**Kick-off: quadcopter kit for schools**

Our customer supplies teaching kits to schools and colleges. Their pupils learn flight control, wiring and assembly by building a quadcopter and then flying it outdoors. Beginners crash, so repair is part of the course. We plan 2,000 kits a year.

**What it must do**
- 500 mm class, measured diagonally between motors. Turning propellers stay within an 800 mm circle; height on the ground at most 400 mm.
- At most 1.35 kg ready to fly, without payload.
- Carry 500 g of payload underneath, with at least 120 mm of free height for it. The payload's rails are a later add-on.
- Hover for 15 minutes without payload.
- With payload, full thrust of at least 1.5 times the weight.
- Hold position by satellite and compass, with a clear view of the sky.
- Fly in dry weather and stand in the sun between lessons.

**What it must fit**
- The customer's battery: three-cell lithium polymer, 11.1 V, 4 Ah, 136 x 44 x 24 mm, 315 g, XT60 plug.
- The schools' six-channel receiver, 43 x 25 x 14 mm, 14 g.
- The open-source flight firmware used in the lessons, in its X layout: front right and rear left rotors turn anticlockwise seen from above, the other two clockwise.

**Building and repair**
- Pupils use hand tools only and never solder. No loose piece is longer than 300 mm, so that the kit fits the school's storage boxes.
- Parts broken in a crash are changed with the same tools.
- A propeller must not work loose in flight, even if a pupil tightened it badly.

We have machining, plastics and rubber moulding, sheet metal, printing and an assembly room. Regular suppliers cover circuit boards, castings, extrusions, composites, textiles, motors, electronics and surface treatment.

---

**Fifteen minutes from a given battery**

The pack holds 11.1 V x 4 Ah = 44 Wh. If I leave about a fifth in it, 36 Wh over a quarter of an hour allows 145 W in hover. I plan for 1.2 kg ready to fly and 1.7 kg with payload, a weight of 16.7 N.

Hover power falls as the propellers grow. Ten-inch propellers, 254 mm, should hover on about 145 W. Eight-inch ones would need about 145 x 10/8 = 181 W and land after 12 minutes, so they are out. I take 254 mm with 114 mm pitch.

At 7,000 rpm (117 rev/s), with an assumed thrust coefficient of 0.11, each gives 0.11 x 1.225 x 117² x 0.254⁴ = 7.7 N. Four give about 31 N, or 1.8 times the loaded weight. The drag torque is then about 0.13 N m.

A bought 2212 outrunner of 820 rpm/V gives 0.0116 N m/A: 0.12 N m lasting at 10 A and 0.14 N m at 12 A. Full throttle is therefore for seconds only. Loaded hover, at about 5,200 rpm, needs roughly 0.07 N m. Direct drive does it, with no gearbox for pupils to break. Each motor gets a 30 A controller. At 11.1 V all four draw 48 A, within the XT60's 60 A and the 55 A of the main leads. A freshly charged pack gives 12.6 V and more current: it has to be measured, and the throttle capped if a motor takes over 12 A.

**A frame that comes apart**

A frame moulded in one piece would be light, but at 500 mm it cannot meet the 300 mm limit. I use four separate arms between two laminate plates, 17.5 mm apart. Arms on a single plate would save one part, but the second plate gives each arm's inner screw something to pull on. The motor axis is 178 mm beyond the arm's outer screws, so full thrust makes 1.37 N m there. The inner screw, 28.8 mm further in, answers with 48 N.

Both plates are 1.6 mm FR4, routed without tooling. The lower one is also the power distribution board: its copper leads the battery current to a pair of pads at each arm. A separate wiring loom would do the same job, but is one more part to fit and to snag in a crash. The supply leads come soldered.

With 8,000 identical arms a year, a mould pays. The arm is an open truss in PA6-GF30, with the motor pad, screw posts and locating pegs in one piece. A 4 mm carbon rod, 139 mm long, is moulded into its spine. The nylon spine, 8.6 x 7.4 mm, has a bending stiffness of about 1.7 N m² at 6 GPa; the rod adds 1.5 N m². Even if the rod alone carried full thrust at 140 mm from the motor, it would see 1.08 N m / 6.28 mm³ = 172 MPa, which is little for carbon. I estimate that the arm breaks at about 80 N on the pad, and that needs a test.

The pads lean the rotor axes 8 degrees inward, which costs 1% of thrust. Neighbouring discs stay about 77 mm apart.

**Legs and payload**

A leg under each motor is simplest. But a 3 g landing on one leg would put 50 N on an arm that breaks at perhaps 80 N. I take the landing load to the lower plate instead, through two splayed T-skids. The same 50 N on one skid bends the 16 mm carbon leg by 3.0 N m at the mouth of its bracket, or 18 MPa. Aluminium tubes of the same sizes would add about 34 g.

The lower plate stands 170 mm up. The battery hangs under it on 4 mm foam pads, which leaves 140 mm under the strap. Holes on both sides of the pack wait for the payload's rails.

Brackets and T-joints are moulded in PA6-GF30 and slit, so that screws clamp the tubes. Foam sleeves and rubber caps are pushed on.

**Propellers that stay on**

On a plain 3 mm motor shaft the propeller would need a slit collet, and a slack nut would let the collet slip off with the propeller. I therefore buy motors whose bell carries an M5 stem in one piece with it. The nut clamps the hub against a serrated seat at the stem's foot, through a washer turned from 6061-T6. A stem bent in a crash costs the whole motor.

Drag on a propeller tries to turn the nut against the rotation. The two clockwise rotors therefore have left-hand threads, so that on all four the drag acts to tighten the nut. When a rotor slows down the pull is the other way, and a nylon ring in the nut resists it. Under a slack nut only the thrust presses the hub on the washer, so friction can turn the nut with no more than about 0.3 x 7.7 N x 4 mm = 0.009 N m. I ask for nuts that still resist 0.1 N m after five uses. The same 0.009 N m is all that drives a slack propeller, far less than hovering takes, so the craft cannot take off on it. This also covers a nut run on with the fingers only: it stops about 3 mm short of the washer, where its ring does not grip yet. The two nuts look alike, but the wrong one does not screw on.

**Keeping the sensors quiet**

The rotors shake the frame at 75 to 117 Hz. On 3 mm foam tape alone, 26 x 52 mm with a modulus of about 0.3 MPa, the 40 g autopilot would resonate near 290 Hz, and all the rotor vibration would reach its sensors. Four hollow silicone balls between two small plates are much softer. I estimate 0.55 N/mm upright and 0.17 N/mm sideways for each, hence 37 and 21 Hz. These rates are to be tested.

The compass must be away from the supply current. On the mast its board is about 163 mm above the lower plate. Two leads 7.2 mm apart that carry 48 A would make about 2.6 µT there, against some 50 µT from the earth. The mast is a 4 mm aluminium rod. In a roll-over it bends at about 2.9 N m, before the plate's tab breaks at an estimated 4.8 N m. Flats on the rod and pegs under the satellite receiver's case set the compass nose forward. That case is ASA, since it stands uppermost in the sun.

**Wiring, assembly and repair**

The controllers hang under the arms on cable ties, and bullet connectors join them to the motors. Signal leads rise through the upper plate to the autopilot. A rib on each of their plugs and a notch in the lid stop a plug going on turned round.

The order is: mast foot and power module on the lower plate; arms with motors and controllers; landing gear and battery pads; upper plate; damped mount, autopilot and receiver; mast; signal plugs; battery; propellers. The battery is plugged in last of all. Notches in the mount let a key down to each arm's inner screw.

**Check against the brief**

- Class and size: met. The motor pads are 480 mm apart, the propellers sweep a circle of about 720 mm (800 allowed), and the height is 345 mm (400 allowed).
- Mass: the planned 1.2 kg leaves 150 g below the limit of 1.35 kg for the missing plugs and fuse, to be confirmed on the scales.
- Payload room: met, 140 mm against 120 mm.
- Hover: 15 minutes at 1.2 kg only if 145 W is enough. The ideal power is 57 W, so propellers, motors and controllers together must reach 40%. There is no margin for the weight of the plugs and fuse still to be added, which must be saved elsewhere; to be tested with them fitted. With 500 g on board I expect only about 9 minutes.
- Thrust: I expect 1.6 to 1.8 times the loaded weight. The lower figure is just 7% above the 1.5 asked and rests on an assumed coefficient, so this is not yet shown. There is not much in hand for wind, and it is to be tested.
- Position holding and clear sky: only its own lid lies above the satellite aerial; compass error at full throttle is to be tested.
- Battery, receiver and rotor directions: met. The pack's 136 x 44 x 24 mm and the receiver's 43 x 25 x 14 mm have their places, and front right and rear left turn anticlockwise.
- Firmware: the autopilot runs ArduCopter on the APM 2's pins; the customer must say whether the lessons use it, and which version.
- Longest loose piece: met, the 264 mm skid tube (300 allowed).
- Building without solder and with hand tools: met, provided that the soldered leads and heat-set inserts come fitted.
- Repair: met for propellers, motors, arms and legs; missed for a controller, the power module or the lower plate, which are soldered together. Keyed plugs must join them instead. Their room between the controllers and the plate has to be worked out, and their weight checked against the hover time. An arm also takes time, because its pegs come out only when the upper plate is lifted, after twelve screws.
- Loose propellers: met by calculation for a slack nut: its nylon ring holds it about ten times over, and where the ring does not grip yet the craft cannot take off; worn nuts are to be measured. A half-tight nut may still let the propeller slip on its seat at full throttle, so a badly tightened nut is still to be tested.
- Dry weather and sun: met for dry flying. The autopilot's pins and the motors are open, so rain is excluded. The autopilot's case is ASA like the satellite receiver's, because ABS ages faster in the sun. The nylon of the arms and propellers still needs a UV-stabilised grade, and the battery's temperature in the sun has to be measured.

Two more points stay open. A leg turns in its bracket at an estimated 1.7 N m, which is about 34 N upward at one end of a skid, or twice the loaded weight; a nose-first landing can twist a skid that must then be set straight. The 50 N of a 3 g landing would ask for 2.5 N m there, so the bracket needs a key or cross pin for the leg. And the flight pack has no fuse: pulling the battery plug is the only way to cut all power. A short after a crash could set it alight, so a fuse must go into the craft's plus lead beside that plug. It has to protect the 55 A leads yet never open in flight, which would drop the craft, so its size must be tested at full throttle on a freshly charged pack. Its holder needs room too, as only 10 mm of that lead runs straight. The model that follows lacks this fuse, the keyed plugs for repair and the key or pin for each leg; all three must be put right before release.

design.py (build123d, millimetres) builds the pieces and their assembly, and ends with product, the parts list, where each made piece names the folder of its shop programs. Its other words: bodies: what moves as one, the first standing still; joins: how the copies of a body hold; joints: a tree, each at 0 in the pose drawn; cables: drawn only; order: each copy with the way it comes from, and how far; show: about six seconds of the product at work; in_place: wound, tied or threaded where it sits; yearly: how many are made in a year; spec: the ratings, loads, sizes and flows of such a product; drives: what moves each axis; tools: tool points with their payload; balances: it walks, flies, swims or balances. Part 1 of 3:

FILE: design.py
"""Teaching quadcopter, 500 mm class: S500 frame on carbon T-skids, four 2212 outrunners, 10 x 4.5 propellers.

The nose (satellite mast) is +y, the tab with the power module is -y, and x runs from skid to skid.
"""
from functools import cache
from math import cos, hypot, pi, radians, sin, sqrt, tan

from build123d import *


DRAFT, SHUT_OFF_DRAFT, LEAD_IN = 1, 3, 0.5
UP = (Align.CENTER, Align.CENTER, Align.MIN)
DOWN = (Align.CENTER, Align.CENTER, Align.MAX)
FLIP = Rot(180, 0, 0)
SIDES = (1, -1)
CORNERS = ((1, 1), (-1, 1), (-1, -1), (1, -1))

# Fasteners
M25, M25_HOLE, M25_HEAD, M25_HEAD_H, M25_KEY = 2.5, 2.9, 4.5, 2.5, 2
M3, M3_HOLE, M3_HEAD, M3_HEAD_H, M3_KEY = 3, 3.3, 5.5, 3, 2.5
NUT_AF, NUT_H, NUT_COLLAR = 5, 2, 0.75
INSERT_D, INSERT_L = 3.5, 4  # heat-set insert M2.5, sold for a 3.5 hole and drawn at that size, without the knurl that stands 0.15 proud of it
INSERT_HOLE = 3.4  # 0.1 under the insert's body, 0.4 under its knurl
FRAME_SCREW_L, CLAMP_SCREW_L, MOTOR_SCREW_L, SET_SCREW_L = 6, 12, 8, 3
TAPPER_D, TAPPER_L, TAPPER_HEAD, TAPPER_HEAD_H, TAPPER_HOLE, TAPPER_PILOT = 2.2, 9.5, 4.2, 1.8, 2.6, 1.8
HEAD_SEAT, PILOT_DEPTH = 2.4, 6.9  # two diameters of full thread in each boss
LID_SCREW_L, PILOT_MOUTH = 8, 0.4
SEAM = 0.25  # between two shells, so that their screws always clamp the board
LIP_T, LIP_H, LIP_PLAY = 0.9, 1.4, 0.1  # the lip of each lower shell, which locates the lid and shuts the seam from inside

# Centre plates
PLATE_T, LOWER_Z, ROOT_H = 1.6, 170, 17.5
ROOT_Z = LOWER_Z + PLATE_T
UPPER_Z = ROOT_Z + ROOT_H
DECK_Z = UPPER_Z + PLATE_T
ARM_ANGLES = (45, -135, 135, -45)  # rotors 1 to 4: front right, rear left, front left, rear right
POST_X, POST_Y, APEX_X = 62.3, 15, 33.5  # an arm's three screws, along and across it
PEG_X, PEG_Y, PEG_D, PEG_H, PEG_HOLE = 59.3, 12.6, 1.6, 1.3, 1.9  # two pegs set each arm on the lower plate
LOWER_HALF, LOWER_SIDE, SHOULDER_X, SHOULDER_Y = 66, 30, 38.5, 67.5
TAB_HALF, REAR_TAB_Y = 27, -93
FRONT_TAB_Y = 101
LOWER_WINDOW, LOWER_WINDOW_Y = (21, 12.5), 45
SPARE_HOLES = [(21.5, 63, 3), (28.5, 63, 4), (35, 63, 3), (22, 21, 3), (29, 21, 4), (36, 21, 3)]  # x, y, d in each quarter: for the hangers of a payload's rails
INNER_SLOT_X, STRAP_SLOT_L, MIDDLE_SLOT_L, SLOT_W = 9, 27, 38, 2.8
TAB_SLOT_X, TAB_SLOT_Y, TAB_SLOT_L = 17, 78, 34
LEAD_HOLE_X, LEAD_HOLE_D = -45, 14
ESC_PAD_X, ESC_PAD_Y, ESC_PAD_HOLE = 46, 5, 2  # along and across each arm
INLET_PADS, INLET_HOLE = ((12, -74), (12, -83)), 2.8  # plus, minus
UPPER_EDGE, UPPER_HALF, UPPER_WAIST, KEY_W, KEY_L = 66.5, 18.7, 47.5, 6, 3
UPPER_WINDOW = [(57.5, -17), (57.5, 17), (35.5, 0)]
GRIP_SLOT_X, GRIP_SLOT_L, GRIP_SLOT_W, THIN_SLOT_X, THIN_SLOT = 42.5, 24, 5.5, 29, (15, 2.2)
UPPER_CENTRE_WINDOW = 20

# Arm: x from the craft's centre, z from the lower plate
PAD_X, PAD_Z, PAD_R, PAD_T, PAD_TILT, PAD_EDGE_R = 240, 33, 21.5, 4, 8, 1
RISE, RISE_X, ARM_DEPTH, ARM_HALF, ROOT_HALF, WAIST_X = 6, 82, 7.4, 13.2, 19, 125
SPINE_HALF, ROOF_DROP, SPINE_END, PAD_START, FLARE_R, FLANK_R = 4.3, 3.4, 215, 223, 22, 300
CHORD_W, RIB_W, WINDOW_R = 2.4, 1.5, 0.7
YOKE_TIP, YOKE_TIP_HALF, YOKE_T, YOKE_BAR = 29.5, 4, 4.5, 3.6
FOOT_X, KNEE, SKIRT_END, ARCH_HALF, ARCH_H = (58, 66), ((70.5, 5.6), (78, 9.3)), 104, 11.3, 14.5
ROOT_BAYS = (68, 76, 85, 93, 101, 110, 120)
BAY_X, BAY_PITCH, BAYS, BAY_BASE, GUSSET_BASE = 130, 20, 5, 15, 10
PAD_WINDOW_R, PAD_SPOKE, PAD_BORE = (9.5, 17.3), 8.5, 8
MOTOR_HOLES = [(8, 45), (9.5, 135), (8, 225), (9.5, 315)]  # radius, angle: the 16 x 19 cross of 22xx motors
POST_HOLE_DEPTH = 7.5
ROD_D, ROD_X, ROD_L, ROD_PINS, ROD_PIN_D = 4, 69, 139, (102, 178), 1.5  # carbon rod in the spine, from the root's cross wall to the neck
NECK_POCKET_X, NECK_POCKET_W, NECK_ROOF = (210, 220.5), 5.6, 2.5

# Motor: z from the pad
BELL_R, BASE_FOOT_R, BASE_FLOOR, BASE_H, BASE_NOTCH, BASE_FLUTE = 13.9, 11.8, 4.5, 8, 7, 5
RING_Z, RING_H, RING_T, CAP_RIM, CAP_TOP, CAP_TOP_R, COLLAR_R = 8.5, 15, 0.9, 25.3, 29, 7.5, 4.5
VENTS, VENT_W, VENT_R = 5, (4.4, 11), (6.4, 15.5)
STATOR_R, STATOR_Z, STATOR_H, TEETH, TUBE_R = 11, 10, 12, 12, 5
POLES, AIR_GAP = 14, 0.3
SHAFT_D, SHAFT_TOP, BEARING_D, BEARING_W, BEARING_Z = 3, 36, 8, 4, (1.5, 18)  # 693ZZ
CLIP_GROOVE, CLIP_T, SHIM_T = 2.3, 0.6, 0.4  # DIN 6799

# Threaded stem on the motor's bell, with its washer and lock nut
HUB_Z, HUB_SEAT_D, HUB_SEAT_T = 42.3, 10.5, 2.2
STEM_D, STEM_PITCH, STEM_THREAD_L = 5, 0.8, 10
SERRATIONS, SERRATION_DEPTH = 12, 0.25
WASHER_D, WASHER_T, WASHER_BORE, WASHER_CHAMFER = 12, 1.5, 5.2, 0.6
PROP_NUT_AF, PROP_NUT_H, PROP_NUT_COLLAR = 8, 4.8, 1.7  # the nylon ring sits in the collar

# Propeller, 10 x 4.5
PROP_R, PROP_PITCH, HUB_D, HUB_H, HUB_BORE = 127, 114, 13, 6.7, 6
CENTRING_D, CENTRING_H, CENTRING_PRESS, CENTRING_BORE, CENTRING_FLAT, CENTRING_LEAD = 7.8, 2.5, 0.08, 5.1, 3.5, 0.3
# radius, leading edge, trailing edge, height of the leading edge, thickness, share of the full pitch
BLADE = [(4.6, 4.2, -3, 0.8, 4, 0.05), (11, 6, -2.8, 1.8, 3.8, 0.22), (20, 7.5, -2.5, 2.8, 3.3, 0.55), (29, 9.5, -3.7, 3.4, 2.9, 0.85),
         (38, 11, -7, 3.7, 2.6, 1), (48, 12, -10.6, 3.8, 2.4, 1), (58, 12.7, -12.5, 3.9, 2.2, 1), (68, 13, -13.2, 4, 2, 1),
         (80, 12.7, -12.7, 4.1, 1.8, 1), (92, 11.8, -11.3, 4.2, 1.7, 1), (104, 10.1, -9.2, 4.3, 1.5, 1), (116, 7.5, -6.5, 4.4, 1.3, 1),
         (PROP_R, 4, -3.3, 4.4, 1.1, 1)]
CAMBER, EDGE_LAND = 0.04, 0.5
PROP_ANGLES = (62, 80, 100, 95)
ANTICLOCKWISE = (True, True, False, False)  # seen from above, as the autopilot's Quad X mixer has them: each diagonal pair turns one way
STEM_TOP = HUB_Z + HUB_H + WASHER_T + PROP_NUT_H + PROP_NUT_COLLAR + 2 * STEM_PITCH  # two threads stand above the nut

# Landing gear
SKID_X, SKID_D, SKID_L, LEG_D, LEG_SPLAY, TUBE_WALL = 118, 10, 264, 16, 24.5, 1
SLEEVE_D, SLEEVE_L, SLEEVE_Y, SLEEVE_GROOVES, SLEEVE_GROOVE = 19, 101, 20, 5, (2.6, 1.4)
CAP_D, CAP_L, CAP_END = 12.4, 13, 2
SOFT_BORE = 9.5  # sleeves and caps grip the skid by 5 %
TEE_HALF, TEE_SKID_R, TEE_R, TEE_H, TEE_CONE, TEE_SEAT = 19, 7.2, 10.3, 27, 14, 13
TEE_BLEND, TEE_EDGE_R = 1.5, 0.8
TEE_SKID_BORE = SKID_D  # no play, since the leg props the slit open; the seat springs to take the skid
LUG_X, LUG_Y, LUG_R, LUG_H, TEE_SCREW_Y = 13, 23.2, 3.4, 4.3, 9
BRACKET_SCREW_X, BRACKET_HOLE_Y, BRACKET_RIM, BRACKET_T = 62, 13, 4, 4.5
BRACKET_BOLT_X = 31  # under the upper plate, so these bolts go in from below
SOCKET_L, SOCKET_SEAT, SOCKET_SLIT, SOCKET_SLIT_L, TUBE_PLAY = 30, 7, 1.2, 16, 0.15
BRACKET_SLIT = 2  # the bracket is slit on one side only, and must grip the leg before its lugs meet
SKID_Z = SLEEVE_D / 2
LEG_SPAN = (LOWER_Z - SKID_Z) / cos(radians(LEG_SPLAY))
LEG_TOP_X = SKID_X - LEG_SPAN * sin(radians(LEG_SPLAY))
LEG_L = LEG_SPAN - TEE_SEAT - SOCKET_SEAT

# Damped mount
DAMPER_X, DAMPER_Y, DAMPER_D, DAMPER_H, DAMPER_NECK, DAMPER_BORE, DAMPER_CAP_D, DAMPER_CAP_H = 24.5, 39.5, 10.5, 6.4, 6, 4, 9, 1.8
# In silicone of 20 Shore A each ball gives 0.55 N/mm upright and 0.17 sideways: the 40 g on the tray float at 37 and 21 Hz, under the rotors' 75 to 117 Hz.
DAMPER_SHORE, DAMPER_WALL, DAMPER_SEAT_D, KEY_NOTCH_D = 20, 0.6, 7.4, 6.5
MOUNT_T, TAPE_T, MOUNT_TAPE_T, FOAM_CORNER = 1.5, 1, 3, 2
BASE_EAR_R, BASE_WAIST, TRAY_EAR_R, TRAY_WAIST = 7, (18, 35), 5.3, (20, 37)
MOUNT_TAPE, PILOT_TAPE = (30, 60), (26, 52)
MOUNT_Z = DECK_Z + MOUNT_TAPE_T
TRAY_Z = MOUNT_Z + MOUNT_T + DAMPER_H
PILOT_Z = TRAY_Z + MOUNT_T + TAPE_T

# Autopilot
CASE_W, CASE_L, CASE_H, CASE_R, CASE_RIM, WALL = 44, 70, 13.5, 3, 4.6, 1.5
LEDGE_Z, LEDGE_T, WELL_D, WELL_Z = 10.6, 1.2, 4.6, 8.2  # the lid steps down round its sockets and screws
# the lid's raised deck: x and y of each corner at its top, and how far its flank spreads from there in x and y
DECK = [(-11.8, -38, -2.2, 0), (11.8, -38, 2.2, 0), (11.8, -13, 2.2, 1), (9.4, -10, 3.6, 1), (9.4, 38, 3.6, 0), (-25, 38, 0, 0), (-25, -16.8, 0, -0.5), (-11.8, -16.8, -2.2, -0.5)]
CASE_WALL, BOARD_PLAY, BOARD_T, PILOT_SCREW, SCREW_SHIFT, BOSS_D, POST_D = 1.9, 0.2, 1.6, (16.5, 29.5), 1.5, 4.6, 5
PILOT_BOARD, PILOT_BOARD_Z = (CASE_W - 2 * (CASE_WALL + BOARD_PLAY), CASE_L - 2 * (CASE_WALL + BOARD_PLAY)), CASE_RIM
PIN_PITCH, PIN_W, PIN_L, HEADER_H, PLUG_L = 2.54, 0.64, 6, 2.5, 14  # 2.54 mm headers
CONTACT_GRIP = 0.04  # by which a plug's sprung contacts are closer than their pins
PLUG_KEY = (0.8, 1)  # rib on each plug's signal side, as on a J-type servo plug
HEADER_Y, INPUT_X, CHANNELS, ANALOG_X, ANALOG_PINS, RADIO_CHANNELS = 28.3, -1.8, 8, -14.8, 12, 6
SOCKET_W, SOCKET_H, SOCKET_PITCH, MATED_H = 3.6, 4.2, 1.25, 7.3  # 1.25 mm wire-to-board sockets
SOCKETS = {"Power": (16.5, -19, 0, 6), "Compass": (16.5, 7.5, 0, 4), "Satellite": (16.5, 19, 0, 5), "Telemetry": (-15.4, -20.4, -90, 5)}  # x, y, angle, ways
PLUGGED = ("Power", "Compass", "Satellite")
USB_Y, USB_OPENING = -5.5, 11.5  # micro-B
BAROMETER, BAROMETER_FOAM = (-14.5, 21), (7, 8, 5)
LIGHT_X, LIGHT_D, LIGHTS_Y, RESET_Y = 11, 1.8, (12, 15, 18), 22

# Receiver, speed controllers, power module, battery
RECEIVER, RECEIVER_X, RECEIVER_BAY = (25, 43, 14), 39.5, 6
RECEIVER_TAPE, RECEIVER_TAPE_X = (18, 36), 37
ESC_X, ESC_L, ESC_W, ESC_H, SHRINK_T = 88, 55, 23.5, 8, 0.4
TIE_W, TIE_T, TIE_HEAD, TIE_X, TIE_SHIFT = 2.5, 0.9, 4.4, (ROOT_BAYS[3], BAY_X), 0.7
BULLET_D, BULLET_L, BULLET_X, BULLET_DROP, BULLET_PITCH = 5, 32, 162, 8.5, 7.5  # 3.5 mm bullet pairs in sleeve
MODULE, MODULE_X, MODULE_Y = (34, 20, 9), -27, -78.5
XT60, XT60_PITCH, XT60_PIN, XT60_AT = (16, 15.5, 8), 7.2, 3.5, (-31, -78.5, 154.5)  # XT60 plug
MAIN_LEAD_D = 3.6  # 14 AWG in silicone, 55 A
BATTERY, BATTERY_Y, STRAP_W, STRAP_T = (44, 136, 24), 6, 20, 1.5
BALANCE_PLUG, BALANCE_PITCH, BALANCE_X = (7.5, 12.3, 4), 2.5, -8  # JST XH, 4 ways
BATTERY_PAD, BATTERY_PAD_Y, BATTERY_GAP = (36, 12), (-57.5, -30, 30, 57.5), 4  # firm non-slip foam, 1.5 thicker than the screw heads under the plate
STRAP_SLOT_X = (BATTERY[0] + SLOT_W) / 2  # the strap rises straight from the pack's sides

# Satellite puck and mast
MAST_Y, MAST_D, MAST_BORE, MAST_L, MAST_TIE_Z = 81, 4, 4.1, 138, 226
MAST_FLAT, MAST_FLAT_L = 1.6, 9  # a flat under each set screw clocks the compass
FOOT_D, FOOT_T, FOOT_BOSS_D, FOOT_H, FOOT_BORE_L, FOOT_SCREW_X, FOOT_SET_Z = 28, 4.5, 10, 28, 12, 9.5, 22
SEAT_D, SEAT_T, SEAT_NECK, SEAT_H, SEAT_BORE_L, SEAT_SET_Z = 28, 2, (7.4, 11.4), 10, 7, 4
PUCK_R, PUCK_H, PUCK_SPLIT, PUCK_FOOT_R, PUCK_FOOT_H, PUCK_TOP_R = 26.5, 15, 7, 22.5, 2.5, 14
PETAL_R, PETAL_AT, PETAL_DEPTH, NOSE_R, PUCK_CABLE_D = 17, 35.5, 0.4, 4, 3
PUCK_BOARD_D, PUCK_BOARD_T, PUCK_BOARD_Z, PUCK_SCREW_X, PUCK_PADS_Y, PATCH = 43, 1, 4.6, 17.5, -18.4, (25, 25, 4)
PUCK_PEG_R, PUCK_PEG_ANGLES, PUCK_PEG_D, PUCK_PEG_L, SEAT_HOLE, TAPE_HOLE = 8.6, (30, 150), 2.9, 2.6, 3.1, 3.5  # the puck goes on its seat only nose forward
PUCK_PINS, PUCK_PIN_D, PUCK_PIN_HOLE, PUCK_POST_D = ((14.5, 11), (-14.5, 11)), 1.4, 1.7, 3  # set the board in the base
PUCK_KEY_ANGLE, PUCK_KEY_W, DRAIN_Y, DRAIN_D = 45, 2, -17, 1.5
CABLE_GRIP_D = 2.7  # the shells pinch the cable's jacket
CABLE_SLEEVE_D, CABLE_SLEEVE_L, SLEEVE_LEAN = 4.6, 18, 12
MAST_Z = ROOT_Z + FOOT_H - FOOT_BORE_L
SEAT_Z = MAST_Z + MAST_L - SEAT_BORE_L
PUCK_Z = SEAT_Z + SEAT_H + TAPE_T


# ---------------------------------------------------------------- sketches that several pieces share

def polar(r, angle, across=0):
    """The point r along and `across` to the left of a ray at that angle."""
    c, s = cos(radians(angle)), sin(radians(angle))
    return r * c - across * s, r * s + across * c


def outline(points, radius=0, on=Plane.XY):
    """A closed polygon with rounded corners, facing the way of its plane."""
    area = sum(a[0] * b[1] - a[1] * b[0] for a, b in zip(points, [*points[1:], points[0]]))
    with BuildSketch(on) as shape:
        Polygon(*(points if area > 0 else points[::-1]), align=None)
        if radius:
            fillet(shape.vertices(), radius)
    return shape.sketch


def section(points):
    """A half section of (radius, z) points, to revolve about z."""
    return outline(points, on=Plane.XZ)


def rounded(width, height, radius, on=Plane.XY, at=(0, 0)):
    with BuildSketch(on) as shape:
        with Locations(at):
            RectangleRounded(width, height, radius)
    return shape.sketch


def discs(diameter, places=((0, 0),), on=Plane.XY):
    with BuildSketch(on) as shape:
        with Locations(*places):
            Circle(diameter / 2)
    return shape.sketch


def level(z):
    return Plane.XY.offset(z)


def tube(outside, inside, length, z=0):
    with BuildPart(level(z)) as part:
        Cylinder(outside / 2, length, align=UP)
        if inside:
            Cylinder(inside / 2, length, align=UP, mode=Mode.SUBTRACT)
    return part.part


def seat(diameter, depth, lead=LEAD_IN):
    """A tube's seat, from its chamfered mouth up z."""
    r = diameter / 2
    with BuildPart() as part:
        revolve(section([(0, 0), (r + lead, 0), (r, lead), (r, depth), (0, depth)]))
    return part.part


def pad(size, thickness):
    """Die-cut foam."""
    with BuildPart() as part:
        extrude(rounded(*size, FOAM_CORNER), thickness)
    return part.part


# ---------------------------------------------------------------- centre plates

def post_places():
    return [polar(POST_X, a, s * POST_Y) for a in ARM_ANGLES for s in SIDES]


def peg_places():
    return [polar(PEG_X, a, s * PEG_Y) for a in ARM_ANGLES for s in SIDES]


def apex_places():
    return [polar(APEX_X, a) for a in ARM_ANGLES]


def bracket_places(x):
    return [(sx * x, sy * BRACKET_HOLE_Y) for sx in SIDES for sy in SIDES]


def mast_places():
    return [(s * FOOT_SCREW_X, MAST_Y) for s in SIDES]


def esc_pads():
    """Plus and minus pad for each arm."""
    return [[polar(ESC_PAD_X, a, s * ESC_PAD_Y) for s in SIDES] for a in ARM_ANGLES]


def lower_plate_shape():
    bevel_y = LOWER_HALF + LOWER_SIDE - SHOULDER_X
    flank = [(TAB_HALF, SHOULDER_Y), (SHOULDER_X, SHOULDER_Y), (SHOULDER_X, bevel_y), (LOWER_HALF, LOWER_SIDE)]
    right = [(TAB_HALF, REAR_TAB_Y), *[(x, -y) for x, y in flank], *flank[::-1], (TAB_HALF, FRONT_TAB_Y)]
    with BuildSketch() as shape:
        Polygon(*right, *[(-x, y) for x, y in right[::-1]], align=None)
        corners = shape.vertices()
        fillet([v for v in corners if abs(v.Y) > SHOULDER_Y + 1], 4)
        fillet([v for v in corners if abs(v.Y) < SHOULDER_Y + 1], 1)
        with Locations(*[(0, s * LOWER_WINDOW_Y) for s in SIDES]):
            RectangleRounded(*LOWER_WINDOW, 3, mode=Mode.SUBTRACT)
        SlotOverall(MIDDLE_SLOT_L, SLOT_W, rotation=90, mode=Mode.SUBTRACT)
        with Locations(*[(s * x, 0) for s in SIDES for x in (INNER_SLOT_X, STRAP_SLOT_X)]):
            SlotOverall(STRAP_SLOT_L, SLOT_W, rotation=90, mode=Mode.SUBTRACT)
        with Locations(*[(s * TAB_SLOT_X, TAB_SLOT_Y) for s in (-1, 0, 1)]):
            SlotOverall(TAB_SLOT_L, SLOT_W, rotation=90, mode=Mode.SUBTRACT)
        with Locations((LEAD_HOLE_X, 0)):
            Circle(LEAD_HOLE_D / 2, mode=Mode.SUBTRACT)
    return shape.sketch


def lower_plate_holes():
    return [*[(x, y, M25_HOLE) for x, y in post_places() + bracket_places(BRACKET_BOLT_X) + bracket_places(BRACKET_SCREW_X) + mast_places()],
            *[(sx * x, sy * y, d) for x, y, d in SPARE_HOLES for sx, sy in CORNERS]]


def make_lower_plate():
    """The frame's lower plate, whose copper leads the battery's current to the four arms."""
    with BuildPart() as part:
        extrude(lower_plate_shape(), PLATE_T)
        for x, y, d in lower_plate_holes():
            with Locations((x, y)):
                Hole(d / 2)
        with Locations(*peg_places()):
            Hole(PEG_HOLE / 2)
        with Locations(*[at for pair in esc_pads() for at in pair]):
            Hole(ESC_PAD_HOLE / 2)
        with Locations(*INLET_PADS):
            Hole(INLET_HOLE / 2)
    return part.part


def upper_plate_shape():
    with BuildSketch() as shape:
        with BuildLine():
            for a in (45, 135, 225, 315):
                edge = [(UPPER_EDGE, -UPPER_HALF), (UPPER_EDGE, -KEY_W / 2), (UPPER_EDGE + KEY_L, -KEY_W / 2), (UPPER_EDGE + KEY_L, KEY_W / 2),
                        (UPPER_EDGE, KEY_W / 2), (UPPER_EDGE, UPPER_HALF)]
                Polyline(*[polar(r, a, across) for r, across in edge])
                ThreePointArc(polar(UPPER_EDGE, a, UPPER_HALF), polar(UPPER_WAIST, a + 45), polar(UPPER_EDGE, a + 90, -UPPER_HALF))
        make_face()
        fillet(shape.vertices(), 1.2)
        with PolarLocations(0, 4, 45):
            add(outline(UPPER_WINDOW, 2.5), mode=Mode.SUBTRACT)
        with BuildLine(mode=Mode.PRIVATE) as bow:
            ThreePointArc((GRIP_SLOT_X + 1, -GRIP_SLOT_L / 2), (GRIP_SLOT_X - 0.4, 0), (GRIP_SLOT_X + 1, GRIP_SLOT_L / 2))
        with PolarLocations(0, 2):
            SlotArc(bow.edge(), GRIP_SLOT_W, mode=Mode.SUBTRACT)
        with PolarLocations(THIN_SLOT_X, 2):
            SlotOverall(*THIN_SLOT, mode=Mode.SUBTRACT)
        RectangleRounded(UPPER_CENTRE_WINDOW, UPPER_CENTRE_WINDOW, 2, mode=Mode.SUBTRACT)
    return shape.sketch


def make_upper_plate():
    with BuildPart() as part:
        extrude(upper_plate_shape(), PLATE_T)
        with Locations(*post_places(), *apex_places()):
            Hole(M25_HOLE / 2)
    return part.part


# ---------------------------------------------------------------- arm

PAD_SEAT = Pos(PAD_X, 0, PAD_Z) * Rot(0, -PAD_TILT, 0)


def spine_z(x):
    return ROOT_H + PLATE_T + (x - RISE_X) * tan(radians(RISE))


def belly_z(x):
    return spine_z(x) - ARM_DEPTH


def pad_z(x):
    return PAD_Z + (x - PAD_X) * tan(radians(PAD_TILT))


def on_belly(x):
    """A place on the arm's underside, with x along the slope."""
    return Pos(x, 0, belly_z(x)) * Rot(0, -RISE, 0)


ROD_SEAT = on_belly(ROD_X) * Pos(0, 0, ARM_DEPTH / 2) * Rot(0, 90, 0)


def arm_half_width(x):
    """The flank sweeps in from the root in one arc."""
    return ARM_HALF + FLANK_R - sqrt(FLANK_R ** 2 - max(WAIST_X - x, 0) ** 2)


def arm_plan():
    with BuildSketch(level(-0.5)) as shape:
        add(outline([(YOKE_TIP, -YOKE_TIP_HALF), (FOOT_X[0] + 1.5, -ROOT_HALF), (WAIST_X, -ROOT_HALF), (WAIST_X, -ARM_HALF), (PAD_X, -ARM_HALF),
                     (PAD_X, ARM_HALF), (WAIST_X, ARM_HALF), (WAIST_X, ROOT_HALF), (FOOT_X[0] + 1.5, ROOT_HALF), (YOKE_TIP, YOKE_TIP_HALF)]))
        with Locations(*[(WAIST_X, s * (ARM_HALF + FLANK_R)) for s in SIDES]):
            Circle(FLANK_R, mode=Mode.SUBTRACT)
        with Locations((PAD_X, 0)):
            Circle(PAD_R)
        fillet([v for v in shape.vertices() if v.X > SPINE_END and abs(abs(v.Y) - ARM_HALF) < 0.01], FLARE_R)
    return shape.sketch


def roof(x, ridge, drop):
    """The arm's top across x: a flat spine between two sloping flanks."""
    wide = PAD_R + 3
    eave = ridge - drop * (wide - SPINE_HALF) / (ARM_HALF - SPINE_HALF)
    return Face(Wire.make_polygon([(x, y, z) for y, z in [(-wide, -1), (wide, -1), (wide, eave), (SPINE_HALF, ridge), (-SPINE_HALF, ridge), (-wide, eave)]]))


def shrunk(triangle, by):
    """A triangle with each side moved in."""
    sides = [hypot(b[0] - c[0], b[1] - c[1]) for b, c in zip(triangle[1:] + triangle[:1], triangle[2:] + triangle[:2])]
    cx, cy = (sum(s * p[i] for s, p in zip(sides, triangle)) / sum(sides) for i in (0, 1))
    (ax, ay), (bx, by_), (px, py) = triangle
    keep = 1 - by * sum(sides) / abs((bx - ax) * (py - ay) - (px - ax) * (by_ - ay))
    return [(cx + keep * (x - cx), cy + keep * (y - cy)) for x, y in triangle]


def truss_windows():
    """The triangles on one side of the spine."""
    spine = [(x, SPINE_HALF - RIB_W / 2) for x in ROOT_BAYS]
    chord = [(x, arm_half_width(x) - CHORD_W - 0.2 + RIB_W / 2) for x in ROOT_BAYS]
    root = [[spine[0], chord[0], spine[1]], [chord[0], chord[1], spine[1]], [spine[1], chord[1], chord[2]], [spine[1], chord[2], spine[3]],
            [chord[2], chord[4], spine[3]], [spine[3], chord[4], spine[5]], [chord[4], chord[5], spine[5]], [chord[5], chord[6], spine[5]]]
    edge = ARM_HALF - CHORD_W
    bays = [BAY_X + k * BAY_PITCH for k in range(BAYS)]
    return [*[shrunk(t, RIB_W / 2) for t in root],
            *[[(x - BAY_BASE / 2, edge), (x + BAY_BASE / 2, edge), (x, SPINE_HALF - 0.3)] for x in bays],
            *[[(x - BAY_PITCH / 2 - GUSSET_BASE / 2, SPINE_HALF), (x - BAY_PITCH / 2 + GUSSET_BASE / 2, SPINE_HALF), (x - BAY_PITCH / 2, edge - 0.4)] for x in bays]]


def pad_openings():
    with BuildSketch(level(PAD_Z - 2 * PAD_T)) as shape:
        with Locations((PAD_X + 0.3, 0)):
            Circle(PAD_WINDOW_R[1])
            Circle(PAD_WINDOW_R[0], mode=Mode.SUBTRACT)
            for a in (45, -45):
                Rectangle(2 * PAD_R, PAD_SPOKE, rotation=a, mode=Mode.SUBTRACT)
        fillet(shape.vertices(), 1.5)
        with Locations((PAD_X + 0.3, 0)):
            Circle(PAD_BORE / 2)
        with Locations(*[tuple((PAD_SEAT * Pos(*polar(r, a), -PAD_T / 2)).position)[:2] for r, a in MOTOR_HOLES]):
            SlotOverall(M3_HOLE + 0.5, M3_HOLE - 0.1)
    return shape.sketch


def arm_pegs():
    r = PEG_D / 2
    with BuildPart() as peg:
        revolve(section([(0, 0), (r, 0), (r - 0.02, 0.4 - PEG_H), (r - 0.3, -PEG_H), (0, -PEG_H)]))
    return [Pos(PEG_X, s * PEG_Y) * peg.part for s in SIDES]


@cache
def arm_top():
    """The arm as seen from above, run down to the lower plate."""
    with BuildPart() as part:
        loft([roof(YOKE_TIP - 1, spine_z(RISE_X), 0), roof(RISE_X, spine_z(RISE_X), 0), roof(WAIST_X, spine_z(WAIST_X), ROOF_DROP),
              roof(SPINE_END, spine_z(SPINE_END), ROOF_DROP), roof(PAD_START, pad_z(PAD_START), 0)], ruled=True)
        extrude(arm_plan(), PAD_Z + 8, taper=DRAFT, mode=Mode.INTERSECT)
        with BuildPart() as motor_pad:
            extrude(arm_plan(), PAD_Z + 8, taper=DRAFT)
            split(bisect_by=Plane(PAD_SEAT), keep=Keep.BOTTOM)
            fillet(motor_pad.edges().sort_by(Axis.Z)[-1], PAD_EDGE_R)
            split(bisect_by=Plane.YZ.offset(PAD_START))
        # rebate for the upper plate and its key
        ledge, key = UPPER_EDGE + 0.35, KEY_W / 2 + 0.3
        extrude(outline([(0, -PAD_R), (ledge, -PAD_R), (ledge, PAD_R), (0, PAD_R)], on=level(ROOT_H)), 5, taper=-DRAFT, mode=Mode.SUBTRACT)
        extrude(rounded(2 * KEY_L, 2 * key, 1, level(ROOT_H), (ledge, 0)), 5, taper=-DRAFT, mode=Mode.SUBTRACT)
        eye = [(FOOT_X[0] + 1.3, ARCH_HALF - 1.2), (FOOT_X[0] - 4.5, ARCH_HALF - 1.2), (APEX_X + YOKE_BAR, 1.9)]
        extrude(outline([*eye, *[(x, -y) for x, y in eye[::-1]]], 1, level(-1)), ROOT_H + 2, taper=-DRAFT / 2, mode=Mode.SUBTRACT)
        with BuildPart(mode=Mode.SUBTRACT):
            for window in truss_windows():
                extrude(outline(window, WINDOW_R, level(belly_z(window[0][0]) - 3)), 2 * ARM_DEPTH + 2, taper=-DRAFT)
            mirror(about=Plane.XZ)
        extrude(pad_openings(), 4 * PAD_T, taper=-DRAFT, mode=Mode.SUBTRACT)
        with Locations(*[(POST_X, s * POST_Y, ROOT_H) for s in SIDES], (APEX_X, 0, ROOT_H)):
            Cylinder(INSERT_HOLE / 2, POST_HOLE_DEPTH, align=DOWN, mode=Mode.SUBTRACT)
        with Locations(*[(x, 0, belly_z(x) + ARM_DEPTH / 2) for x in ROD_PINS]):
            Cylinder(ROD_PIN_D / 2, ARM_DEPTH, align=UP, mode=Mode.SUBTRACT)
        add(arm_pegs())
    return part.part


@cache
def arm_underside(margin=10):
    """All that lies under the arm: its belly line, the room between its skirts, the arch for the leads, the cored neck."""
    start, end, wide = YOKE_TIP - margin, PAD_X + PAD_R + margin, PAD_R + margin
    neck, pad_drop = PAD_X - PAD_R, PAD_T / cos(radians(PAD_TILT))
    with BuildPart() as part:
        with BuildSketch(Plane.XZ):
            with BuildLine():
                Polyline((start, -margin), (start, ROOT_H - YOKE_T), (FOOT_X[0] - 2.5, ROOT_H - YOKE_T), (FOOT_X[0], 0), (FOOT_X[1], 0))
                ThreePointArc((FOOT_X[1], 0), *KNEE)
                Polyline(KNEE[1], (SKIRT_END, belly_z(SKIRT_END)), (SPINE_END, belly_z(SPINE_END)), (neck, pad_z(neck) - pad_drop),
                         (end, pad_z(end) - pad_drop), (end, -margin), (start, -margin))
            make_face()
        extrude(amount=wide, both=True)
        skirt = [(x, arm_half_width(x) - CHORD_W + 0.5) for x in (FOOT_X[1] + 1, *ROOT_BAYS[1:4], SKIRT_END)]
        room = [(FOOT_X[0] - 4, ARCH_HALF), (FOOT_X[1] + 1, ARCH_HALF), *skirt]
        with BuildPart():
            extrude(outline([*room, *[(x, -y) for x, y in room[::-1]]], on=level(-0.5)), ROOT_H, taper=DRAFT)
            split(bisect_by=Plane(on_belly(SKIRT_END)), keep=Keep.BOTTOM)
        extrude(rounded(FOOT_X[1] - FOOT_X[0] + 5, 2 * ARCH_HALF - 1, 1, at=(sum(FOOT_X) / 2 - 2.5, 0)), ARCH_H, taper=DRAFT)
        pocket = rounded(NECK_POCKET_X[1] - NECK_POCKET_X[0], NECK_POCKET_W, 1.5, level(belly_z(NECK_POCKET_X[0]) - 1), (sum(NECK_POCKET_X) / 2, 0))
        extrude(pocket, ARM_DEPTH - NECK_ROOF + 0.4, taper=DRAFT)
        with Locations(*[(POST_X, s * POST_Y, 0) for s in SIDES]):
            Cylinder(INSERT_HOLE / 2, POST_HOLE_DEPTH, align=UP)
        with Locations(*[(x, 0, belly_z(x) + ARM_DEPTH / 2) for x in ROD_PINS]):
            Cylinder(ROD_PIN_D / 2, ARM_DEPTH, align=DOWN)
        add(arm_pegs(), mode=Mode.SUBTRACT)
    return part.part


def make_arm_rod():
    return tube(ROD_D, 0, ROD_L)


def make_arm():
    """Glass-filled nylon truss, moulded over its carbon rod."""
    with BuildPart() as part:
        add(arm_top())
        add(arm_underside(), mode=Mode.SUBTRACT)
        add(ROD_SEAT * make_arm_rod(), mode=Mode.SUBTRACT)
    return part.part


# ---------------------------------------------------------------- motor (one bought unit)

def make_motor_base():
    bore, top = BEARING_D / 2, STATOR_Z + STATOR_H
    with BuildPart() as part:
        revolve(section([(bore, 0), (BASE_FOOT_R, 0), (BELL_R, BASE_H - 2), (BELL_R, BASE_H), (BELL_R - 1, BASE_H), (BELL_R - 1, BASE_H - 1.5),
                         (BASE_FOOT_R - 0.5, BASE_FLOOR), (TUBE_R + 0.8, BASE_FLOOR), (TUBE_R + 0.8, STATOR_Z), (TUBE_R, STATOR_Z), (TUBE_R, top), (bore, top),
                         (bore, BEARING_Z[1]), (bore - 0.7, BEARING_Z[1]), (bore - 0.7, BEARING_Z[0] + BEARING_W), (bore, BEARING_Z[0] + BEARING_W)]))
        with BuildSketch():
            with PolarLocations(BELL_R, 4):
                SlotOverall(2 * BASE_NOTCH, BASE_NOTCH)
            with PolarLocations(BELL_R, 4, 45):
                Circle(BASE_FLUTE / 2)
        extrude(amount=BASE_FLOOR + 0.3, mode=Mode.SUBTRACT)
        extrude(discs(M3, [polar(r, a) for r, a in MOTOR_HOLES]), BASE_FLOOR, mode=Mode.SUBTRACT)
    return part.part


def make_motor_stator():
    with BuildPart() as part:
        with BuildSketch(level(STATOR_Z)):
            Circle(STATOR_R)
            Circle(STATOR_R - 1, mode=Mode.SUBTRACT)
            with PolarLocations(STATOR_R - 0.5, TEETH, 180 / TEETH):
                Rectangle(2, 1.4, mode=Mode.SUBTRACT)
            with PolarLocations(STATOR_R - 3, TEETH):
                Rectangle(4.6, 1.7)
            Circle(TUBE_R + 1.3)
            Circle(TUBE_R, mode=Mode.SUBTRACT)
        extrude(amount=STATOR_H)
    return part.part


def make_motor_windings():
    """Twelve coils, joined under the stator."""
    inner, outer, head = TUBE_R + 1.5, STATOR_R - 1.2, 1.8
    with BuildPart() as part:
        revolve(outline([(inner, STATOR_Z - head), (outer, STATOR_Z - head), (outer, STATOR_Z + STATOR_H + head), (inner, STATOR_Z + STATOR_H + head)], 1, Plane.XZ))
        with Locations((0, 0, STATOR_Z)):
            with PolarLocations(STATOR_R - 3, TEETH):
                Box(6, 1.7, STATOR_H, align=UP, mode=Mode.SUBTRACT)
            with PolarLocations(STATOR_R - 3, TEETH, 180 / TEETH):
                Box(6, 0.5, 2 * STATOR_H, align=UP, mode=Mode.SUBTRACT)
    return part.part


def make_motor_magnets():
    """Fourteen arc magnets on their film of glue."""
    back = BELL_R - RING_T
    with BuildPart() as part:
        with BuildSketch(level(STATOR_Z)):
            Circle(back)
            Circle(STATOR_R + AIR_GAP, mode=Mode.SUBTRACT)
            with PolarLocations(back - 1.2, POLES):
                Rectangle(2, 1, mode=Mode.SUBTRACT)
        extrude(amount=STATOR_H)
    return part.part


def make_motor_ring():
    return tube(2 * BELL_R, 2 * (BELL_R - RING_T), RING_H, RING_Z)


def make_motor_cap():
    """In one piece with the propeller's serrated seat and M5 stem."""
    bore, spigot, foot, joint = SHAFT_D / 2, BELL_R - RING_T, STATOR_Z + STATOR_H, RING_Z + RING_H
    stem, rim = STEM_D / 2, HUB_SEAT_D / 2
    with BuildPart() as part:
        revolve(section([(bore, foot), (bore + 0.7, foot), (bore + 2, foot + 1), (bore + 2, CAP_TOP - 1.7), (CAP_TOP_R - 0.5, CAP_TOP - 1.7), (spigot - 1, CAP_RIM - 0.8),
                         (spigot - 1, foot), (spigot, foot), (spigot, joint), (BELL_R, joint), (BELL_R, CAP_RIM), (CAP_TOP_R, CAP_TOP), (COLLAR_R, CAP_TOP),
                         (COLLAR_R, HUB_Z - HUB_SEAT_T - 0.8), (rim, HUB_Z - HUB_SEAT_T), (rim, HUB_Z), (stem, HUB_Z), (stem, STEM_TOP - 0.6), (stem - 0.6, STEM_TOP),
                         (0, STEM_TOP), (0, SHAFT_TOP + 0.5), (bore, SHAFT_TOP + 0.5)]))
        with BuildSketch(level(CAP_RIM - 0.5)):
            with PolarLocations(0, VENTS, 18):
                add(outline([(VENT_R[k], s * VENT_W[k] / 2) for k, s in ((0, -1), (1, -1), (1, 1), (0, 1))], 1.5))
        extrude(amount=5, mode=Mode.SUBTRACT)
        with BuildPart(mode=Mode.PRIVATE) as groove:
            extrude(outline([(0, HUB_Z - SERRATION_DEPTH), *[(s * 2 * SERRATION_DEPTH, HUB_Z + SERRATION_DEPTH) for s in SIDES]], on=Plane.YZ.offset(stem + 0.3)), rim)
        with PolarLocations(0, SERRATIONS):
            add(groove.part, mode=Mode.SUBTRACT)
    return part.part


def make_motor_shaft():
    groove = BEARING_Z[0] - SHIM_T - CLIP_T
    with BuildPart() as part:
        add(tube(SHAFT_D, 0, SHAFT_TOP + 0.5, -0.5))
        chamfer(part.edges().filter_by(GeomType.CIRCLE), 0.3)
        add(tube(SHAFT_D, CLIP_GROOVE, CLIP_T, groove), mode=Mode.SUBTRACT)
    return part.part


def make_bearing_outer():
    """Outer ring with its balls and shields."""
    return tube(BEARING_D, SHAFT_D + 1.5, BEARING_W)


def make_bearing_inner():
    return tube(SHAFT_D + 1.4, SHAFT_D, BEARING_W)


def make_motor_shim():
    return tube(SHAFT_D + 1.4, SHAFT_D, SHIM_T, BEARING_Z[0] - SHIM_T)


def make_motor_clip():
    with BuildPart() as part:
        add(tube(6, CLIP_GROOVE, CLIP_T, BEARING_Z[0] - SHIM_T - CLIP_T))
        extrude(outline([(0, 0.9), (0, -0.9), (3.5, -1.2), (3.5, 1.2)]), BEARING_Z[0], mode=Mode.SUBTRACT)
    return part.part


# ---------------------------------------------------------------- propeller and its washer

def drill_point(diameter, depth, z=0, way=1):
    """The section of a blind hole that starts at z."""
    r = diameter / 2
    return section([(0, z), (r, z), (r, z + way * depth), (0, z + way * (depth + r / tan(radians(59))))])


def make_hub_washer():
    with BuildPart() as part:
        add(tube(WASHER_D, WASHER_BORE, WASHER_T))
        chamfer(part.edges().group_by(Axis.Z)[-1].sort_by(SortBy.LENGTH)[-1], WASHER_CHAMFER)
    return part.part


def make_centring_ring():
    """Pressed into the counterbore under the hub, which closes its bore to a sliding fit on the stem; one of its two flats keeps the gate's stub clear."""
    r, bore, top, lead = (CENTRING_D + CENTRING_PRESS) / 2, CENTRING_BORE / 2, CENTRING_H - 0.3, CENTRING_LEAD
    with BuildPart() as part:
        revolve(section([(bore + lead, 0), (r, 0), (r, top - lead), (r - lead, top), (bore, top), (bore, lead)]))
        Box(2 * CENTRING_FLAT, 2 * CENTRING_D, top, align=UP, mode=Mode.INTERSECT)
    return part.part

def blade_point(row, s, side=0):
    """(y, z) on a blade section, s of the chord behind the leading edge: on its back (1), its face (-1) or its camber line (0)."""
    r, lead, trail, height, thickness, share = row
    chord = lead - trail
    half = (thickness - EDGE_LAND * 0.4) * 1.3 * sqrt(s) * (1 - s) + EDGE_LAND / 2 * sqrt(s)
    return lead - chord * s, height - chord * s * share * PROP_PITCH / (2 * pi * r) + 4 * CAMBER * chord * s * (1 - s) + side * half


def blade_section(row):
    """A cambered aerofoil with a round nose and a narrow land at its tail; z from the middle of the hub."""
    steps = [(k / 6) ** 2 for k in range(1, 7)]
    points = [*[blade_point(row, s, 1) for s in steps[::-1]], blade_point(row, 0), *[blade_point(row, s, -1) for s in steps]]
    with BuildSketch(Plane.YZ.offset(row[0])) as shape:
        with BuildLine():
            add(Edge.make_spline([Vector(p) for p in points], parameters=list(range(len(points)))))
            Line(points[-1], points[0])
        make_face()
    return shape.sketch


@cache
def make_propeller_ccw():
    rim = HUB_D / 2
    with BuildPart() as part:
        blade = loft([blade_section(row) for row in BLADE])
        add(blade, rotation=(0, 0, 180))
        revolve(section([(0, -HUB_H / 2), (rim - 0.1, -HUB_H / 2), (rim, 0), (rim - 0.1, HUB_H / 2), (0, HUB_H / 2)]))
        with Locations(Pos(0, 0, -HUB_H / 2) * FLIP):
            CounterBoreHole(HUB_BORE / 2, CENTRING_D / 2, CENTRING_H)
    return part.part


def make_propeller_cw():
    with BuildPart() as part:
        add(mirror(make_propeller_ccw(), about=Plane.XZ, mode=Mode.PRIVATE))
    return part.part


# ---------------------------------------------------------------- landing gear

SOCKET_AXIS = Rot(0, 180 - LEG_SPLAY, 0)  # z down the leg; -x is outboard
SOCKET_LUG = SOCKET_AXIS * Pos(-LUG_X, 0, SOCKET_L - LUG_R - 0.6) * Rot(90, 0, 0)


def lug_shape(reach):
    """A clamp lug round its screw, running back into the socket along +x."""
    with BuildSketch() as shape:
        Circle(LUG_R)
        Rectangle(reach, 2 * LUG_R, align=(Align.MIN, Align.CENTER))
    return shape.sketch


@cache
def bracket_body():
    """Flange, socket and drilled lug, before the flange and socket are bored. The origin is where the leg's axis meets the lower plate."""
    x0, x1 = BRACKET_BOLT_X - BRACKET_RIM - LEG_TOP_X, BRACKET_SCREW_X + BRACKET_RIM - LEG_TOP_X
    with BuildPart() as part:
        flange = outline([(x0 + 1, -BRACKET_T), (x1, -BRACKET_T), (x1, 2), (x0 + 1 - (BRACKET_T + 2) * tan(radians(LEG_SPLAY)), 2)], on=Plane.XZ)
        extrude(flange, BRACKET_HOLE_Y + BRACKET_RIM, both=True, taper=DRAFT)
        with Locations(SOCKET_AXIS * Pos(0, 0, -5)):
            Cylinder(TEE_R, SOCKET_L + 5, align=UP)
        extrude(SOCKET_LUG * lug_shape(LUG_X - LEG_D / 2 + 1), LUG_H, both=True, taper=DRAFT)
        split(bisect_by=Plane.XY, keep=Keep.BOTTOM)
        with Locations(SOCKET_LUG):
            Cylinder(M25_HOLE / 2, 3 * LUG_H, mode=Mode.SUBTRACT)
    return part.part


def bracket_bore():
    """The leg's seat and the slit that lets the screw shut it."""
    with BuildPart() as part:
        add(SOCKET_AXIS * Pos(0, 0, SOCKET_L) * FLIP * seat(LEG_D + TUBE_PLAY, SOCKET_L - SOCKET_SEAT))
        with Locations(SOCKET_AXIS * Pos(-LUG_X + 2, 0, SOCKET_L)):
            Box(LUG_X, BRACKET_SLIT, SOCKET_SLIT_L, align=DOWN)
    return part.part


def bracket_head_core():
    """Hollows the socket's head from above."""
    with BuildPart() as part:
        with Locations(SOCKET_AXIS * Pos(0, 0, SOCKET_SEAT - 2.5)):
            Cone(LEG_D / 2 - 0.5, LEG_D / 2 - 1, 2 * SOCKET_SEAT, align=DOWN)
        fillet(part.faces().filter_by(GeomType.PLANE).sort_by(Axis.Z)[0].edges(), 1)
    return part.part


BRACKET_HOLES = [(x - LEG_TOP_X, s * BRACKET_HOLE_Y, d) for x, d in ((BRACKET_BOLT_X, M25_HOLE), (BRACKET_SCREW_X, INSERT_HOLE)) for s in SIDES]
BOLT_SEAT_Z = LOWER_Z - BRACKET_T + BRACKET_HOLE_Y * tan(radians(DRAFT))


def make_leg_bracket():
    with BuildPart() as part:
        add(bracket_body())
        add(bracket_bore(), mode=Mode.SUBTRACT)
        add(bracket_head_core(), mode=Mode.SUBTRACT)
        for x, y, d in BRACKET_HOLES:
            with Locations((x, y)):
                Cylinder(d / 2, BRACKET_T + 1, align=DOWN, mode=Mode.SUBTRACT)
    return part.part


TEE_SCREWS = [(LUG_X, LUG_Y), (-LUG_X, LUG_Y), (0, TEE_SCREW_Y)]


@cache
def tee_body():
    """The T-joint before it is bored and slit: x along the skid, y up the leg."""
    with BuildPart() as part:
        revolve(outline([(0, 0), (TEE_SKID_R - 0.4, 0), (TEE_R, TEE_CONE), (TEE_R, TEE_H), (0, TEE_H)]), Axis.Y)
        Cylinder(TEE_SKID_R, 2 * TEE_HALF, rotation=(0, 90, 0))
        fillet(part.edges().filter_by(GeomType.BSPLINE), TEE_BLEND)
        fillet([e for e in part.edges().filter_by(GeomType.CIRCLE) if e.arc_center.Y > TEE_H - 0.1 or abs(e.arc_center.X) > TEE_HALF - 0.1], TEE_EDGE_R)
        for x, y in TEE_SCREWS[:2]:
            extrude(Pos(x, y) * Rot(0, 0, 180 * (x > 0)) * lug_shape(LUG_X - LEG_D / 2 + 1), LUG_H, both=True, taper=DRAFT)
        extrude(discs(M25_HEAD + 0.6, TEE_SCREWS[2:], level(LUG_H)), TEE_R, taper=-DRAFT, mode=Mode.SUBTRACT)
        with BuildSketch(level(-LUG_H)):
            with Locations(TEE_SCREWS[2]):
                RegularPolygon(NUT_AF / 2 + 0.1, 6, major_radius=False)
        extrude(amount=-TEE_R, taper=-DRAFT, mode=Mode.SUBTRACT)
        with Locations(*TEE_SCREWS):
            Cylinder(M25_HOLE / 2, 2 * TEE_R, mode=Mode.SUBTRACT)
    return part.part


def tee_skid_seat():
    with BuildPart() as part:
        add(Pos(-TEE_HALF, 0, 0) * Rot(0, 90, 0) * seat(TEE_SKID_BORE, TEE_HALF))
        mirror(about=Plane.YZ)
    return part.part


def tee_leg_seat():
    """The leg's seat, and the slit that runs on down to the skid."""
    with BuildPart() as part:
        add(Pos(0, TEE_H, 0) * Rot(90, 0, 0) * seat(LEG_D + TUBE_PLAY, TEE_H - TEE_SEAT))
        Box(2 * TEE_HALF, TEE_H, SOCKET_SLIT, align=(Align.CENTER, Align.MIN, Align.CENTER))
    return part.part


def make_tee_joint():
    """Two screws shut it on the leg, the third on the skid."""
    with BuildPart() as part:
        add(tee_body())
        add(tee_leg_seat(), mode=Mode.SUBTRACT)
        add(tee_skid_seat(), mode=Mode.SUBTRACT)
    return part.part


def make_leg_tube():
    return tube(LEG_D, LEG_D - 2 * TUBE_WALL, LEG_L)


def make_skid_tube():
    return tube(SKID_D, SKID_D - 2 * TUBE_WALL, SKID_L, -SKID_L / 2)


def make_foam_sleeve():
    r, (width, depth) = SLEEVE_D / 2, SLEEVE_GROOVE
    grooves = [SLEEVE_L * (k + 1) / (SLEEVE_GROOVES + 1) for k in range(SLEEVE_GROOVES)]
    skin = [p for z in grooves for p in ((r, z - width / 2), (r - depth, z - width / 4), (r - depth, z + width / 4), (r, z + width / 2))]
    with BuildPart() as part:
        revolve(section([(SOFT_BORE / 2, 0), (r - 1.5, 0), (r, 1.5), *skin, (r, SLEEVE_L - 1.5), (r - 1.5, SLEEVE_L), (SOFT_BORE / 2, SLEEVE_L)]))
    return part.part


def skid_cap_bore():
    return seat(SOFT_BORE, CAP_L - CAP_END)


def make_skid_cap():
    with BuildPart() as part:
        Cylinder(CAP_D / 2, CAP_L, align=UP)
        fillet(part.edges().sort_by(Axis.Z)[-1], 2.5)
        add(skid_cap_bore(), mode=Mode.SUBTRACT)
    return part.part


# ---------------------------------------------------------------- damped mount

DAMPERS = [(sx * DAMPER_X, sy * DAMPER_Y) for sx, sy in CORNERS]


def mount_shape(ear, waist):
    """Four ears round the dampers, joined by hollow sides; a notch lets the key down to each arm's inner screw."""
    side, end = polar(ear, -25), polar(ear, 115)
    with BuildSketch() as shape:
        with BuildLine():
            a, b = (DAMPER_X + side[0], DAMPER_Y + side[1]), (DAMPER_X + end[0], DAMPER_Y + end[1])
            ThreePointArc((a[0], -a[1]), (waist[0], 0), a)
            ThreePointArc(a, (DAMPER_X + polar(ear, 45)[0], DAMPER_Y + polar(ear, 45)[1]), b)
            ThreePointArc(b, (0, waist[1]), (-b[0], b[1]))
            ThreePointArc((-b[0], b[1]), (-DAMPER_X - polar(ear, 45)[0], DAMPER_Y + polar(ear, 45)[1]), (-a[0], a[1]))
            add([edge.rotate(Axis.Z, 180) for edge in edges()])
        make_face()
        with Locations(*apex_places()):
            Circle(KEY_NOTCH_D / 2, mode=Mode.SUBTRACT)
        fillet(shape.vertices(Select.LAST), 2)
    return shape.sketch


def mount_plate(ear, waist):
    with BuildPart() as part:
        extrude(mount_shape(ear, waist), MOUNT_T, dir=(0, 0, 1))
        with Locations(*DAMPERS):
            Hole(DAMPER_NECK / 2)
    return part.part


def make_mount_base():
    return mount_plate(BASE_EAR_R, BASE_WAIST)


def make_mount_tray():
    return mount_plate(TRAY_EAR_R, TRAY_WAIST)


def make_mount_tape():
    return pad(MOUNT_TAPE, MOUNT_TAPE_T)


def make_autopilot_tape():
    return pad(PILOT_TAPE, TAPE_T)


def make_receiver_tape():
    return pad(RECEIVER_TAPE, TAPE_T)


def make_barometer_foam():
    """Open-cell foam that the lid presses on the barometer's ports, against draughts and light."""
    return pad(BAROMETER_FOAM[:2], BAROMETER_FOAM[2])


def make_battery_pad():
    return pad(BATTERY_PAD, BATTERY_GAP)


PUCK_PEGS = [polar(PUCK_PEG_R, a) for a in PUCK_PEG_ANGLES]


def make_puck_tape():
    with BuildPart() as part:
        Cylinder(SEAT_D / 2 - 0.5, TAPE_T, align=UP)
        with Locations(*PUCK_PEGS):
            Hole(TAPE_HOLE / 2)
    return part.part


def damper_room():
    """The bore, and the hollow that leaves the ball a thin skin."""
    bore, top, end = DAMPER_BORE / 2, DAMPER_H / 2 - DAMPER_WALL + 0.1, DAMPER_H / 2 + MOUNT_T + DAMPER_CAP_H
    belly, knee = DAMPER_D / 2 - DAMPER_WALL, (DAMPER_SEAT_D - DAMPER_WALL) / 2
    with BuildPart() as part:
        with BuildSketch(Plane.XZ):
            with BuildLine():
                ThreePointArc((knee, -top), (belly, 0), (knee, top))
                Polyline((knee, top), (bore, top + 0.3), (bore, end), (0, end), (0, -end), (bore, -end), (bore, -top - 0.3), (knee, -top))
            make_face()
        revolve()
    return part.part


def make_damper():
    """A hollow ball with a neck and a cap at each end; z from its middle. The plates bear well inside its belly, so that the skin bends."""
    top, neck, cap, shoulder = DAMPER_H / 2, DAMPER_NECK / 2, DAMPER_CAP_D / 2, DAMPER_SEAT_D / 2
    with BuildPart() as part:
        with BuildSketch(Plane.XZ) as half:
            with BuildLine():
                ThreePointArc((shoulder, -top), (DAMPER_D / 2, 0), (shoulder, top))
                for s in SIDES:
                    Polyline(*[(r, s * z) for r, z in [(shoulder, top), (neck, top), (neck, top + MOUNT_T), (cap, top + MOUNT_T),
                                                        (cap, top + MOUNT_T + DAMPER_CAP_H), (DAMPER_BORE / 2, top + MOUNT_T + DAMPER_CAP_H)]])
                Line((DAMPER_BORE / 2, -top - MOUNT_T - DAMPER_CAP_H), (DAMPER_BORE / 2, top + MOUNT_T + DAMPER_CAP_H))
            make_face()
            fillet([v for v in half.vertices() if abs(v.Y) > top + MOUNT_T + 1 and v.X > neck], 1)
        revolve()
        add(damper_room(), mode=Mode.SUBTRACT)
    return part.part


# ---------------------------------------------------------------- autopilot

PILOT_SCREWS = [(sx * PILOT_SCREW[0], sy * PILOT_SCREW[1] - SCREW_SHIFT * (sx == sy == 1)) for sx, sy in CORNERS]  # one is set in, so that the three layers go together one way only
PILOT_TOP = PILOT_BOARD_Z + BOARD_T
CASE_SPLIT = CASE_RIM + SEAM
LEDGE_ROOF = LEDGE_Z - LEDGE_T


def socket_length(ways):
    return SOCKET_PITCH * (ways - 1) + 3


def screw_wells(places):
    """Counterbores from below that sink the case screws, with the holes above them."""
    with BuildPart() as part:
        extrude(discs(TAPPER_HEAD + 0.5, places), HEAD_SEAT, taper=DRAFT)
        extrude(discs(TAPPER_HOLE, places), 3 * HEAD_SEAT)
    return part.part


def pilot_hole(depth):
    """For a tapping screw, from its chamfered mouth up z."""
    r = TAPPER_PILOT / 2
    with BuildPart() as part:
        revolve(section([(0, 0), (r + PILOT_MOUTH, 0), (r, PILOT_MOUTH), (r - 0.01 * depth, depth), (0, depth)]))
    return part.part


def case_plan(inset, z):
    return rounded(CASE_W - 2 * inset, CASE_L - 2 * inset, CASE_R - inset, level(z))


def usb_notch(z, depth):
    """Room for the plug's grip, cut up or down from z."""
    with BuildPart() as part:
        extrude(rounded(3 * WALL, USB_OPENING, 0.5, level(z), ((PILOT_BOARD[0] + 3 * WALL) / 2, USB_Y)), depth, taper=-SHUT_OFF_DRAFT)
    return part.part


@cache
def pilot_base_outside():
    with BuildPart() as part:
        extrude(case_plan(0, CASE_RIM), -CASE_RIM, taper=DRAFT)
        fillet(part.edges().group_by(Axis.Z)[0], 0.8)
    return part.part


@cache
def pilot_base_room():
    with BuildPart() as part:
        extrude(case_plan(CASE_WALL, CASE_RIM), WALL - CASE_RIM, taper=DRAFT)
        extrude(discs(POST_D, PILOT_SCREWS, level(CASE_RIM)), -CASE_RIM, taper=-DRAFT, mode=Mode.SUBTRACT)
        with Locations(*[Pos(x, y, CASE_RIM) * FLIP for x, y in PILOT_SCREWS]):
            add(pilot_hole(CASE_RIM))
    return part.part


@cache
def pilot_base_lip():
    """The board lies inside it, and the lid's skirt goes over it."""
    with BuildPart() as part:
        extrude(case_plan(CASE_WALL - LIP_T, CASE_RIM), LIP_H, taper=DRAFT)
        extrude(case_plan(CASE_WALL, CASE_RIM), LIP_H, taper=-DRAFT, mode=Mode.SUBTRACT)
        add(usb_notch(CASE_RIM, LIP_H + 1), mode=Mode.SUBTRACT)
    return part.part


def make_autopilot_base():
    with BuildPart() as part:
        add(pilot_base_outside())
        add(pilot_base_room(), mode=Mode.SUBTRACT)
        add(pilot_base_lip())
    return part.part


RADIO_PLUG_X = INPUT_X + (RADIO_CHANNELS - CHANNELS) / 2 * PIN_PITCH
OUTPUTS_X = [(CHANNELS / 2 - 0.5 - k) * PIN_PITCH for k in range(CHANNELS)]


def header_windows():
    """The openings over the pins. Notches on the signal side take the plugs' keys, so that no plug goes on turned round."""
    rows, row = 3 * PIN_PITCH + 0.8, CHANNELS * PIN_PITCH + 0.8
    with BuildSketch(level(CASE_H - WALL - 0.5)) as shape:
        with Locations((INPUT_X, HEADER_Y), (0, -HEADER_Y)):
            RectangleRounded(row, rows, 0.5)
        with Locations((ANALOG_X, 0)):
            RectangleRounded(rows, ANALOG_PINS * PIN_PITCH + 0.8, 0.5)
        with Locations((RADIO_PLUG_X, HEADER_Y - rows / 2), *[(x, rows / 2 - HEADER_Y) for x in OUTPUTS_X]):
            Rectangle(PLUG_KEY[0] + 0.6, 2 * PLUG_KEY[1])
    return shape.sketch
